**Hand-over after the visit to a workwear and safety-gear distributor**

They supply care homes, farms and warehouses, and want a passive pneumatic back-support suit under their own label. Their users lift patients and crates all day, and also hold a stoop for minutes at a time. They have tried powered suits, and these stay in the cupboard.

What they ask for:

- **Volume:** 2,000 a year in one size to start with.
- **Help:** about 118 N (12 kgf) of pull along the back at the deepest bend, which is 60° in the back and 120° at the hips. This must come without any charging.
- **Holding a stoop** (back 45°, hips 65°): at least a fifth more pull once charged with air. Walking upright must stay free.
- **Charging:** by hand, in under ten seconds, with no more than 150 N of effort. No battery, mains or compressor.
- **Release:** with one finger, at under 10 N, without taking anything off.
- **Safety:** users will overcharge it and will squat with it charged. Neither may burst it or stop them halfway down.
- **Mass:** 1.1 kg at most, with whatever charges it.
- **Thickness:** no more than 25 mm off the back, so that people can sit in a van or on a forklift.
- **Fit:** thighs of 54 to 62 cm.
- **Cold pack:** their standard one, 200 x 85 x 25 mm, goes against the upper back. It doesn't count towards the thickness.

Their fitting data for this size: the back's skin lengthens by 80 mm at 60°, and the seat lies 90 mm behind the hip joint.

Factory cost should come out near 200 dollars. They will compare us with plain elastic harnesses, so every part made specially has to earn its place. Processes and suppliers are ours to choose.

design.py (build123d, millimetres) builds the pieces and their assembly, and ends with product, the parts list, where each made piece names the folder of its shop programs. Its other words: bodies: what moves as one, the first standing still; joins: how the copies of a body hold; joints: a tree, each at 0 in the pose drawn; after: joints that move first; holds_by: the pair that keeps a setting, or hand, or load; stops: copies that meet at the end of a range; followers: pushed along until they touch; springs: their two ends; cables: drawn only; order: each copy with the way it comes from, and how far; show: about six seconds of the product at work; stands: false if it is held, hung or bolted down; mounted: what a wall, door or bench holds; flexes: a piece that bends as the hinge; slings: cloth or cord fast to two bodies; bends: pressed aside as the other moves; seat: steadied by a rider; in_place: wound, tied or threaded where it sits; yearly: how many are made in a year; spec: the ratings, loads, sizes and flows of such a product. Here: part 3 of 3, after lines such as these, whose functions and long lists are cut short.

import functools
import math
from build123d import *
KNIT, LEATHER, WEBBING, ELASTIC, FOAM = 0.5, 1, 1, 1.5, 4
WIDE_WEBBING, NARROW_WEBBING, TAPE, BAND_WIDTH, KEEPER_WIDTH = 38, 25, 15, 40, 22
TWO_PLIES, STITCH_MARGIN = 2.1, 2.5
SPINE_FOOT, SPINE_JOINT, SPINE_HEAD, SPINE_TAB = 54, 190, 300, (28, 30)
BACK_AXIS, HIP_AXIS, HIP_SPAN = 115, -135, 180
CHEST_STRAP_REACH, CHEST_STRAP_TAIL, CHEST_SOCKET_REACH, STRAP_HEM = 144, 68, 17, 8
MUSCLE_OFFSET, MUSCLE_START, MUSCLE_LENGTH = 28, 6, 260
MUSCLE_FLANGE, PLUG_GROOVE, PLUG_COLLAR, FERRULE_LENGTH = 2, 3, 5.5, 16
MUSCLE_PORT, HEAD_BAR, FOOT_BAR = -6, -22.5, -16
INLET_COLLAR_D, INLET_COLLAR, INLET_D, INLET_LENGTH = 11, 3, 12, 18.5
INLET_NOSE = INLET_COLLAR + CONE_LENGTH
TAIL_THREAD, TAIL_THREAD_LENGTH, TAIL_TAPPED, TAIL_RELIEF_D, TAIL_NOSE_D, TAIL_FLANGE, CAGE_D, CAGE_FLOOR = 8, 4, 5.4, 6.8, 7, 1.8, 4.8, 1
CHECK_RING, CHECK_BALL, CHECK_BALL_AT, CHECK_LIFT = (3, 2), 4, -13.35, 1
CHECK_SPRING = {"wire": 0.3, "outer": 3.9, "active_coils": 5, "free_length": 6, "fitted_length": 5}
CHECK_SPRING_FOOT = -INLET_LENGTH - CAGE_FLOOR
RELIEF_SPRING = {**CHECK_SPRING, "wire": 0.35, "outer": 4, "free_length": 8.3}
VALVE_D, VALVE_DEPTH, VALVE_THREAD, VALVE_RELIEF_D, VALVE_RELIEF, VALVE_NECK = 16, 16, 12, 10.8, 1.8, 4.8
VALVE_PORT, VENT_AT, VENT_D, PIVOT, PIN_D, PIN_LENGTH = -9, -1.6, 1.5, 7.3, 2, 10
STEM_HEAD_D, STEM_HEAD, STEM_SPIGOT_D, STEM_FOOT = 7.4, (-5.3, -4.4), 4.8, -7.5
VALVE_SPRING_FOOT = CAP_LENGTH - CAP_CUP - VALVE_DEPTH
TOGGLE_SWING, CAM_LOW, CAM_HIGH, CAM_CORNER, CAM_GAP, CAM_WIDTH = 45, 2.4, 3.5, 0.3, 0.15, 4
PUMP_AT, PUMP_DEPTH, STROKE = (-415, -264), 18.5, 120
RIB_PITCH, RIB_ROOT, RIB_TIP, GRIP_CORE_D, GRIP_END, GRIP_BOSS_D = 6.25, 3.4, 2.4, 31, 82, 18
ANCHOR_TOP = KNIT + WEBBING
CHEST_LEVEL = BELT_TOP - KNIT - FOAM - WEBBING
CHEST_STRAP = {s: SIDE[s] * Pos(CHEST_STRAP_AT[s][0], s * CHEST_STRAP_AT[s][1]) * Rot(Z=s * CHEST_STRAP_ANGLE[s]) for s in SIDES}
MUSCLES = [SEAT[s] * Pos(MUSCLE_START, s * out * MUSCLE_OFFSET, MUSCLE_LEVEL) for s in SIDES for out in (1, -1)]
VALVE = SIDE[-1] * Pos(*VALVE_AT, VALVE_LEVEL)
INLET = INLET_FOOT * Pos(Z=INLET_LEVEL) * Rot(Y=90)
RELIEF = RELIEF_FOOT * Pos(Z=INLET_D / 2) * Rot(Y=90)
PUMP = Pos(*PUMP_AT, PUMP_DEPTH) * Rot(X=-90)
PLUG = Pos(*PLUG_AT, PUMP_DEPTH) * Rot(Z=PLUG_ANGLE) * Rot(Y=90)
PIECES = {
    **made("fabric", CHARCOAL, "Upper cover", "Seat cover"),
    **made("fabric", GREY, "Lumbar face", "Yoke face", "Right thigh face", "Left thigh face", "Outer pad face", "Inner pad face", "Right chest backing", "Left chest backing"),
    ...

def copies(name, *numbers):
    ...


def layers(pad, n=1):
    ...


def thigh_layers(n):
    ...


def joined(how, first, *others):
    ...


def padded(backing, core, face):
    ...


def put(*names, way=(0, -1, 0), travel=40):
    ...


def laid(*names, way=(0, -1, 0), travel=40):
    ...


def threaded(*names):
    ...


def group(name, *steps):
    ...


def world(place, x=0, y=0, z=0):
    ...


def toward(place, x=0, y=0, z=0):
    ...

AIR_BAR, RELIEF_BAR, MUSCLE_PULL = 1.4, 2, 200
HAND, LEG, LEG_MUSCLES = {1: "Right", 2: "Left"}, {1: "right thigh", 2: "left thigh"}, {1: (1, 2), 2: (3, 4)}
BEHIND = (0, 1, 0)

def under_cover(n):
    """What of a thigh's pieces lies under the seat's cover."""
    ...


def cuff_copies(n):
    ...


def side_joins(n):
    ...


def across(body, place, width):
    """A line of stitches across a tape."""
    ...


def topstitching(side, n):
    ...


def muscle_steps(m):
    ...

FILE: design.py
def cuff_steps(n):
    return [
        group(f"outer pad {n}", *laid(*layers("Outer pad", n)), put(f"Ladder lock-{n + 2}", f"Buckle socket-{n + 1}"),
              threaded(f"Adjuster loop-{n + 2}"), threaded(f"Socket loop-{n + 1}"), put(f"Outer patch-{n}")),
        group(f"inner band {n}", *laid(f"{HAND[n]} inner band-1", *layers("Inner pad", n), f"Band binding-{n}", f"Buckle plug-{n + 1}"),
              threaded(f"Buckle strap-{n}"), put(f"Inner patch-{n}")),
        group(f"cuff {n}", *laid(*thigh_layers(n), f"Tip patch-{n}", f"@outer pad {n}"), threaded(f"Leg belt-{n}"), put(f"Thigh keeper-{n}"),
              *laid(f"Cuff elastic-{n}", f"@inner band {n}", f"Cuff lining-{n}", way=BEHIND)),
    ]


# Cloth and tube that span a joint, each fast to two bodies. Knit and elastics stretch, and the muscles swell and shorten
SLINGS = [
    *([copy, "waist", "shoulders"] for copy in ("Upper cover-1", "Upper lining-1", "Feed tube-1", *copies("Back elastic", 1, 2), *copies("Side belt", 1, 2), *copies("Side band", 1, 2))),
    ["Seat cover-1", "waist", "hem"],
    *([copy, "waist", LEG[n]] for n in LEG for copy in (f"Seat lining-{n}", f"Seat elastic-{n}", *copies("Bladder", *LEG_MUSCLES[n]), *copies("Braid", *LEG_MUSCLES[n]))),
]
UP_PUMP, DOWN_PUMP, OUT_OF_VALVE, INTO_VALVE = toward(PUMP, z=1), toward(PUMP, z=-1), toward(VALVE, z=1), toward(VALVE, z=-1)

product = {
    "name": "Back-assist suit with elastic bands and air muscles",
    "yearly": 2000,
    "pieces": PIECES,
    "bodies": {
        "waist": ["Waistband-1"],
        # The stretch cloth from yoke to hem is no stiff body: it bends all along between its ends
        "back": ["Spine tab-1", "Spine elastic-1", "Upper spine elastic-1", *(sling[0] for sling in SLINGS)],
        "shoulders": [
            *layers("Yoke"), *layers("Right chest"), *layers("Left chest"), "Cold pack pocket-1", "Shoulder anchor-1",
            *(f"{name}-{n}" for name in ("Yoke stay", "Shoulder patch", "Ladder lock", "Adjuster loop", "Loop field", "Hook tape", "Pull tab", "Barb") for n in (1, 2)),
            "Right shoulder strap-1", "Left shoulder strap-1", "Chest strap-1", "Socket loop-1", "Buckle socket-1", "Buckle plug-1",
            "Valve cushion-1", "Inlet cushion-1", "Valve cover-1", "Inlet strap-1", "Valve tube-1", "Inlet body-1", "Check seat-1", "Check spring-1", "Inlet tail-1",
            "Valve body-1", "Valve spring-1", "Valve cap-1", "Valve nut-1", "Pivot pin-1",
            "Tube sleeve-1"],  # the sleeve stretches with the left belt that it is sewn to
        "hem": ["Hem facing-1", *copies("Hem binding", 1, 2)],
        "right thigh": cuff_copies(1),
        "left thigh": cuff_copies(2),
        "plunger": ["Grip-1", "Pump rod-1"],
        "toggle": ["Toggle-1"],
        "poppet": ["Valve stem-1", "Stem seal-1"],
        "ball": ["Check ball-1"],
        "relief ball": ["Check ball-2"],
    },
    "joins": [
        *side_joins(1), *side_joins(2), *padded(*layers("Lumbar")), *padded(*layers("Yoke")),
        *joined("sew", "Waistband-1", "Upper lining-1", "Spine elastic-1", "Inlet strap-2"),
        *joined("sew", "Spine tab-1", "Upper lining-1", "Spine elastic-1", "Upper spine elastic-1"),
        *joined("sew", "Shoulder anchor-1", "Upper lining-1", "Cold pack pocket-1", "Upper spine elastic-1", "Yoke backing-1"),
        *joined("sew", "Upper cover-1", "Lumbar backing-1", "Yoke backing-1", "Upper lining-1"),
        *joined("sew", "Seat cover-1", "Lumbar backing-1", "Hem facing-1"),
        *joined("sew", "Seat lining-1", "Seat lining-2"),
        *joined("sew", "Upper lining-1", "Cold pack pocket-1"),
        *joined("sew", "Right chest backing-1", "Chest strap-1"),
        *joined("sew", "Left chest backing-1", "Socket loop-1", "Inlet strap-1"),
        *joined("glue", "Left chest backing-1", "Valve cushion-1", "Inlet cushion-1"),
        *joined("sew", "Tube sleeve-1", "Side belt-2", "Left chest backing-1"),
        *joined("glue", "Valve cover-1", "Valve cushion-1", "Inlet cushion-1"),
        *joined("linked", "Buckle plug-1", "Chest strap-1"),
        *joined("linked", "Buckle socket-1", "Socket loop-1"),
        *joined("tie", "Inlet strap-1", "Inlet body-1"),  # sewn down tight in the inlet's waist
        *joined("tie", "Inlet strap-2", "Relief body-1"),  # likewise in the relief valve's waist
        *joined("glue", "Valve body-1", "Barb-1", "Barb-2"),
        *joined("press", "Valve body-1", "Pivot pin-1"),
        # Tubes are pushed over barbs 0.6 mm wider than their bore, and are drawn unstretched
        *joined("press", "Valve tube-1", "Inlet tail-1", "Barb-1"),
        *joined("press", "Feed tube-1", "Barb-2", "Muscle head-3"),
        *joined("press", "Centre tube-1", "Muscle head-2", "Muscle head-4"),
        *joined("press", "Relief tube-1", "Muscle head-1", "Relief body-1"),
        *joined("glue", "Pump hose-1", "Barrel-1"),
        *joined("press", "Pump hose-1", "Pump plug-1", "Hose collar-1"),
    ],
    # The suit has no drives: the wearer bends it against the elastics and the filled muscles, which are springs.
    "joints": [
        {"name": "lower back", "type": "hinge", "on": "waist", "moves": "back", "at": world(Pos(0, BACK_AXIS, ANCHOR_TOP + WEBBING / 2)), "axis": [-1, 0, 0],
         "range": [-20, 60], "flexes": "Spine elastic-1", "holds_by": "hand"},
        {"name": "trunk twist", "type": "hinge", "on": "back", "moves": "shoulders", "at": world(Pos(0, SPINE_JOINT + SPINE_TAB[0], ANCHOR_TOP + WEBBING / 2)), "axis": [0, 0, 1],
         "range": [-45, 45], "flexes": "Upper spine elastic-1", "holds_by": "hand"},
        {"name": "right hip", "type": "hinge", "on": "waist", "moves": "right thigh", "at": world(Pos(HIP_SPAN / 2, HIP_AXIS, KNIT / 2)), "axis": [1, 0, 0],
         "range": [-20, 120], "flexes": "Seat lining-1", "holds_by": "hand", "after": {"left hip": 120, "seat": -20}},
        {"name": "left hip", "type": "hinge", "on": "waist", "moves": "left thigh", "at": world(Pos(-HIP_SPAN / 2, HIP_AXIS, KNIT / 2)), "axis": [1, 0, 0],
         "range": [-20, 120], "flexes": "Seat lining-2", "holds_by": "hand", "after": {"seat": -20, "right hip": -20}},
        # The cover is sewn to both legs' linings, and its hem goes with the two thighs together
        {"name": "seat", "type": "hinge", "on": "waist", "moves": "hem", "at": world(Pos(0, HIP_AXIS, KNIT / 2)), "axis": [1, 0, 0],
         "range": [-20, 120], "flexes": "Seat cover-1", "holds_by": "hand", "after": {"left hip": 120, "right hip": 120}},
        {"name": "pump", "type": "slide", "on": "waist", "moves": "plunger", "at": world(PUMP, z=GRIP_END), "axis": DOWN_PUMP, "range": [0, STROKE],
         "holds_by": ["Pump rod-1", "Barrel-1"]},
        {"name": "vent", "type": "hinge", "on": "shoulders", "moves": "toggle", "at": world(VALVE, z=PIVOT), "axis": toward(VALVE, -1), "range": [0, 2 * TOGGLE_SWING],
         "holds_by": ["Valve stem-1", "Toggle-1"]},
        {"name": "poppet", "type": "slide", "on": "shoulders", "moves": "poppet", "at": world(VALVE), "axis": INTO_VALVE, "range": [0, 1.7]},
        {"name": "check", "type": "slide", "on": "shoulders", "moves": "ball", "at": world(INLET, z=CHECK_BALL_AT), "axis": toward(INLET, z=-1), "range": [0, CHECK_LIFT],
         "holds_by": "load"},
        {"name": "relief", "type": "slide", "on": "waist", "moves": "relief ball", "at": world(RELIEF, z=CHECK_BALL_AT), "axis": toward(RELIEF, z=-1), "range": [0, CHECK_LIFT],
         "holds_by": "load"},
    ],
    "stops": [
        {"joint": "pump", "at": 0, "between": ["Grip-1", "Pump collar-1"]},
        {"joint": "pump", "at": STROKE, "between": ["Pump rod-1", "Pump collar-1"]},
        {"joint": "poppet", "at": 0, "between": ["Stem seal-1", "Valve body-1"]},
        {"joint": "vent", "at": 0, "between": ["Toggle-1", "Valve body-1"]},
        {"joint": "vent", "at": 2 * TOGGLE_SWING, "between": ["Toggle-1", "Valve body-1"]},
        {"joint": "check", "at": 0, "between": ["Check ball-1", "Check seat-1"]},
        {"joint": "relief", "at": 0, "between": ["Check ball-2", "Check seat-2"]},
    ],
    "followers": [{"joint": "poppet", "between": ["Valve stem-1", "Toggle-1"], "toward": -1}],
    "springs": [
        {"copy": "Valve spring-1", "from": ["shoulders", world(VALVE, z=VALVE_SPRING_FOOT)], "to": ["poppet", world(VALVE, z=STEM_HEAD[0])]},
        {"copy": "Check spring-1", "from": ["shoulders", world(INLET, z=CHECK_SPRING_FOOT)],
         "to": ["ball", world(INLET, z=CHECK_SPRING_FOOT + CHECK_SPRING["fitted_length"])]},
        {"copy": "Relief spring-1", "from": ["waist", world(RELIEF, z=CHECK_SPRING_FOOT)],
         "to": ["relief ball", world(RELIEF, z=CHECK_SPRING_FOOT + RELIEF_SPRING["fitted_length"])]},
    ],
    "slings": SLINGS,
    # A thigh that swings back stretches the cover over its muscles' ends
    "bends": [["Seat cover-1", copy] for n in LEG for copy in under_cover(n)],
    # Nothing is electric: these are the threads of the topstitching, each an unbroken line
    "cables": [*topstitching(1, 1), *topstitching(-1, 2),
               across("shoulders", CHEST_STRAP[1] * Pos(STRAP_HEM + CHEST_STRAP_REACH - CHEST_STRAP_TAIL, 0, CHEST_LEVEL - WEBBING + TWO_PLIES), NARROW_WEBBING)],
    "order": [
        *(muscle_steps(m) for m in (1, 2, 3, 4)),
        group("relief valve", *laid("Relief body-1", "Check seat-2", "Check ball-2", "Relief spring-1", "Relief cap-1", way=toward(RELIEF, z=-1))),
        group("muscles", put("@muscle 2"), *laid("Link tube-1", "@muscle 1", "Relief tube-1", way=toward(MUSCLES[0], 0, 1)), put("@relief valve", way=toward(RELIEF, z=-1)),
              put("Centre tube-1", way=toward(MUSCLES[1], 0, -1)), *laid("@muscle 4", "Link tube-2", "@muscle 3", way=toward(MUSCLES[3], 0, -1))),
        group("inlet", *laid("Inlet body-1", "Check seat-1", "Check ball-1", "Check spring-1", "Inlet tail-1", way=toward(INLET, z=-1))),
        group("poppet", put("Valve stem-1"), put("Stem seal-1", way=OUT_OF_VALVE)),
        group("valve", *laid("Valve body-1", "@poppet", "Valve spring-1", "Valve cap-1", way=INTO_VALVE),
              put("Barb-1", way=toward(VALVE, -1)), put("Barb-2", way=toward(VALVE, 0, -1)), put("Valve tube-1", way=toward(VALVE, -1))),
        # The loop field's seam crosses the places of the inlet and its tube, so it is sewn on the flat pad, before they go in
        group("left chest", *laid(*layers("Left chest"), "Loop field-2"), put("@valve", way=BEHIND), *laid("Valve nut-1", "Toggle-1"), put("Pivot pin-1", way=toward(VALVE, 1)),
              put("@inlet", way=toward(INLET, z=1)), *laid("Inlet strap-1", "Buckle socket-1", way=BEHIND), threaded("Socket loop-1")),
        group("right chest", *laid(*layers("Right chest"), "Loop field-1", "Buckle plug-1"), threaded("Chest strap-1")),
        group("yoke", put("Yoke core-1"), threaded(*copies("Yoke stay", 1, 2)), put("Yoke face-1"), put("Yoke backing-1", way=BEHIND),
              put(*copies("Ladder lock", 1, 2)), threaded(*copies("Adjuster loop", 1, 2)), put(*copies("Shoulder patch", 1, 2))),
        group("lumbar panel", *laid(*layers("Lumbar")), put(*copies("Lumbar binding", 1, 2), way=BEHIND)),
        # The covers are sewn to lumbar panel and yoke on the flat, so that only seams at the rim, clear of the air parts, are left for later
        group("cover", put("Upper cover-1", "Seat cover-1"), put(*copies("Hem binding", 1, 2)), *laid("@lumbar panel", "@yoke")),
        *cuff_steps(1), *cuff_steps(2),
        put("Waistband-1"),
        *laid("Upper lining-1", "Cold pack pocket-1", "Seat lining-1", "Seat lining-2", "@cuff 1", "@cuff 2", way=BEHIND),
        put("Spine tab-1", *copies("Thigh anchor", 1, 2), "Hem facing-1"),
        put(*copies("Back elastic", 1, 2), *copies("Seat elastic", 1, 2), "Spine elastic-1", "Upper spine elastic-1"),
        put("Shoulder anchor-1", way=(0, 0, 1)),
        *laid("@muscles", "Inlet strap-2"),
        put(*copies("Lumbar cushion", 1, 2)),
        put(*copies("Side belt", 1, 2)),
        put("@left chest"), put("@right chest"),
        *(put(*copies(name, 1, 2)) for name in ("Side band", "Hook tape", "Pull tab")),
        {"put": copies("Side keeper", 1, 2), "in_place": "wound"},
        threaded("Feed tube-1"),
        # The feed tube is still loose, and is held aside while the left lumbar binding is sewn; the cushion then covers the stitched end of the left strap
        put("@cover"),
        threaded("Right shoulder strap-1", "Left shoulder strap-1"),
        put("Valve cushion-1", "Inlet cushion-1", "Tube sleeve-1", way=BEHIND), put("Valve cover-1", way=BEHIND),
        group("hose", put("Pump hose-1"), *laid("Hose collar-1", "Pump plug-1", way=toward(PLUG, z=1))),
        group("pump", put("Barrel-1", "Pump collar-1", "Hose adaptor-1", "Grip-1", "Pump rod-1"), put("@hose", way=UP_PUMP)),
        put("@pump", way=(-1, 0, 0)),
    ],
    "show": [
        {"move": {"pump": STROKE}, "seconds": 0.5},
        {"move": {"pump": 0}, "seconds": 0.5},
        {"move": {"lower back": 45, "right hip": 65, "left hip": 65, "seat": 65}, "seconds": 1.6},
        {"move": {"lower back": 0, "right hip": 0, "left hip": 0, "seat": 0}, "seconds": 1.4},
        {"move": {"trunk twist": 18}, "seconds": 0.6},
        {"move": {"trunk twist": -18}, "seconds": 0.8},
        {"move": {"trunk twist": 0, "vent": 2 * TOGGLE_SWING}, "seconds": 0.6},
        {"move": {"vent": 0}, "seconds": 0.3},
    ],
    "spec": {
        "grams": 965,
        "loads": [
            {"on": "Muscle foot-1", "newtons": MUSCLE_PULL, "way": toward(MUSCLES[0], 1), "at": world(MUSCLES[0], MUSCLE_LENGTH - FOOT_BAR)},
            {"on": "Muscle head-1", "newtons": MUSCLE_PULL, "way": toward(MUSCLES[0], 1), "at": world(MUSCLES[0], PLUG_GROOVE)},
            *({"in": copy, "bar": RELIEF_BAR} for copy in ("Barrel-1", "Valve body-1", "Relief body-1", "Muscle head-1", "Muscle foot-1")),
        ],
        "flows": [
            {"of": "air", "bar": AIR_BAR, "in": world(INLET, z=INLET_NOSE - 2), "out": world(MUSCLES[0], MUSCLE_LENGTH / 2), "open": {"check": CHECK_LIFT}, "shut": {"check": 0}, "bore": 1},
            {"of": "air", "bar": AIR_BAR, "in": world(MUSCLES[0], MUSCLE_LENGTH / 2), "out": world(VALVE, 0, VALVE_D / 2 - 1, VENT_AT), "open": {"vent": 2 * TOGGLE_SWING}, "shut": {"vent": 0}, "bore": 0.5},
            {"of": "air", "bar": RELIEF_BAR, "in": world(MUSCLES[0], MUSCLE_LENGTH / 2), "out": world(RELIEF, z=0.4 - INLET_LENGTH - TAIL_FLANGE), "open": {"relief": CHECK_LIFT}, "shut": {"relief": 0}, "bore": 1},
        ],
    },
    # Nothing is bolted down: the suit is worn, and the pump held
    "stands": False,
    "mounted": ["Waistband-1", "Barrel-1"],
}
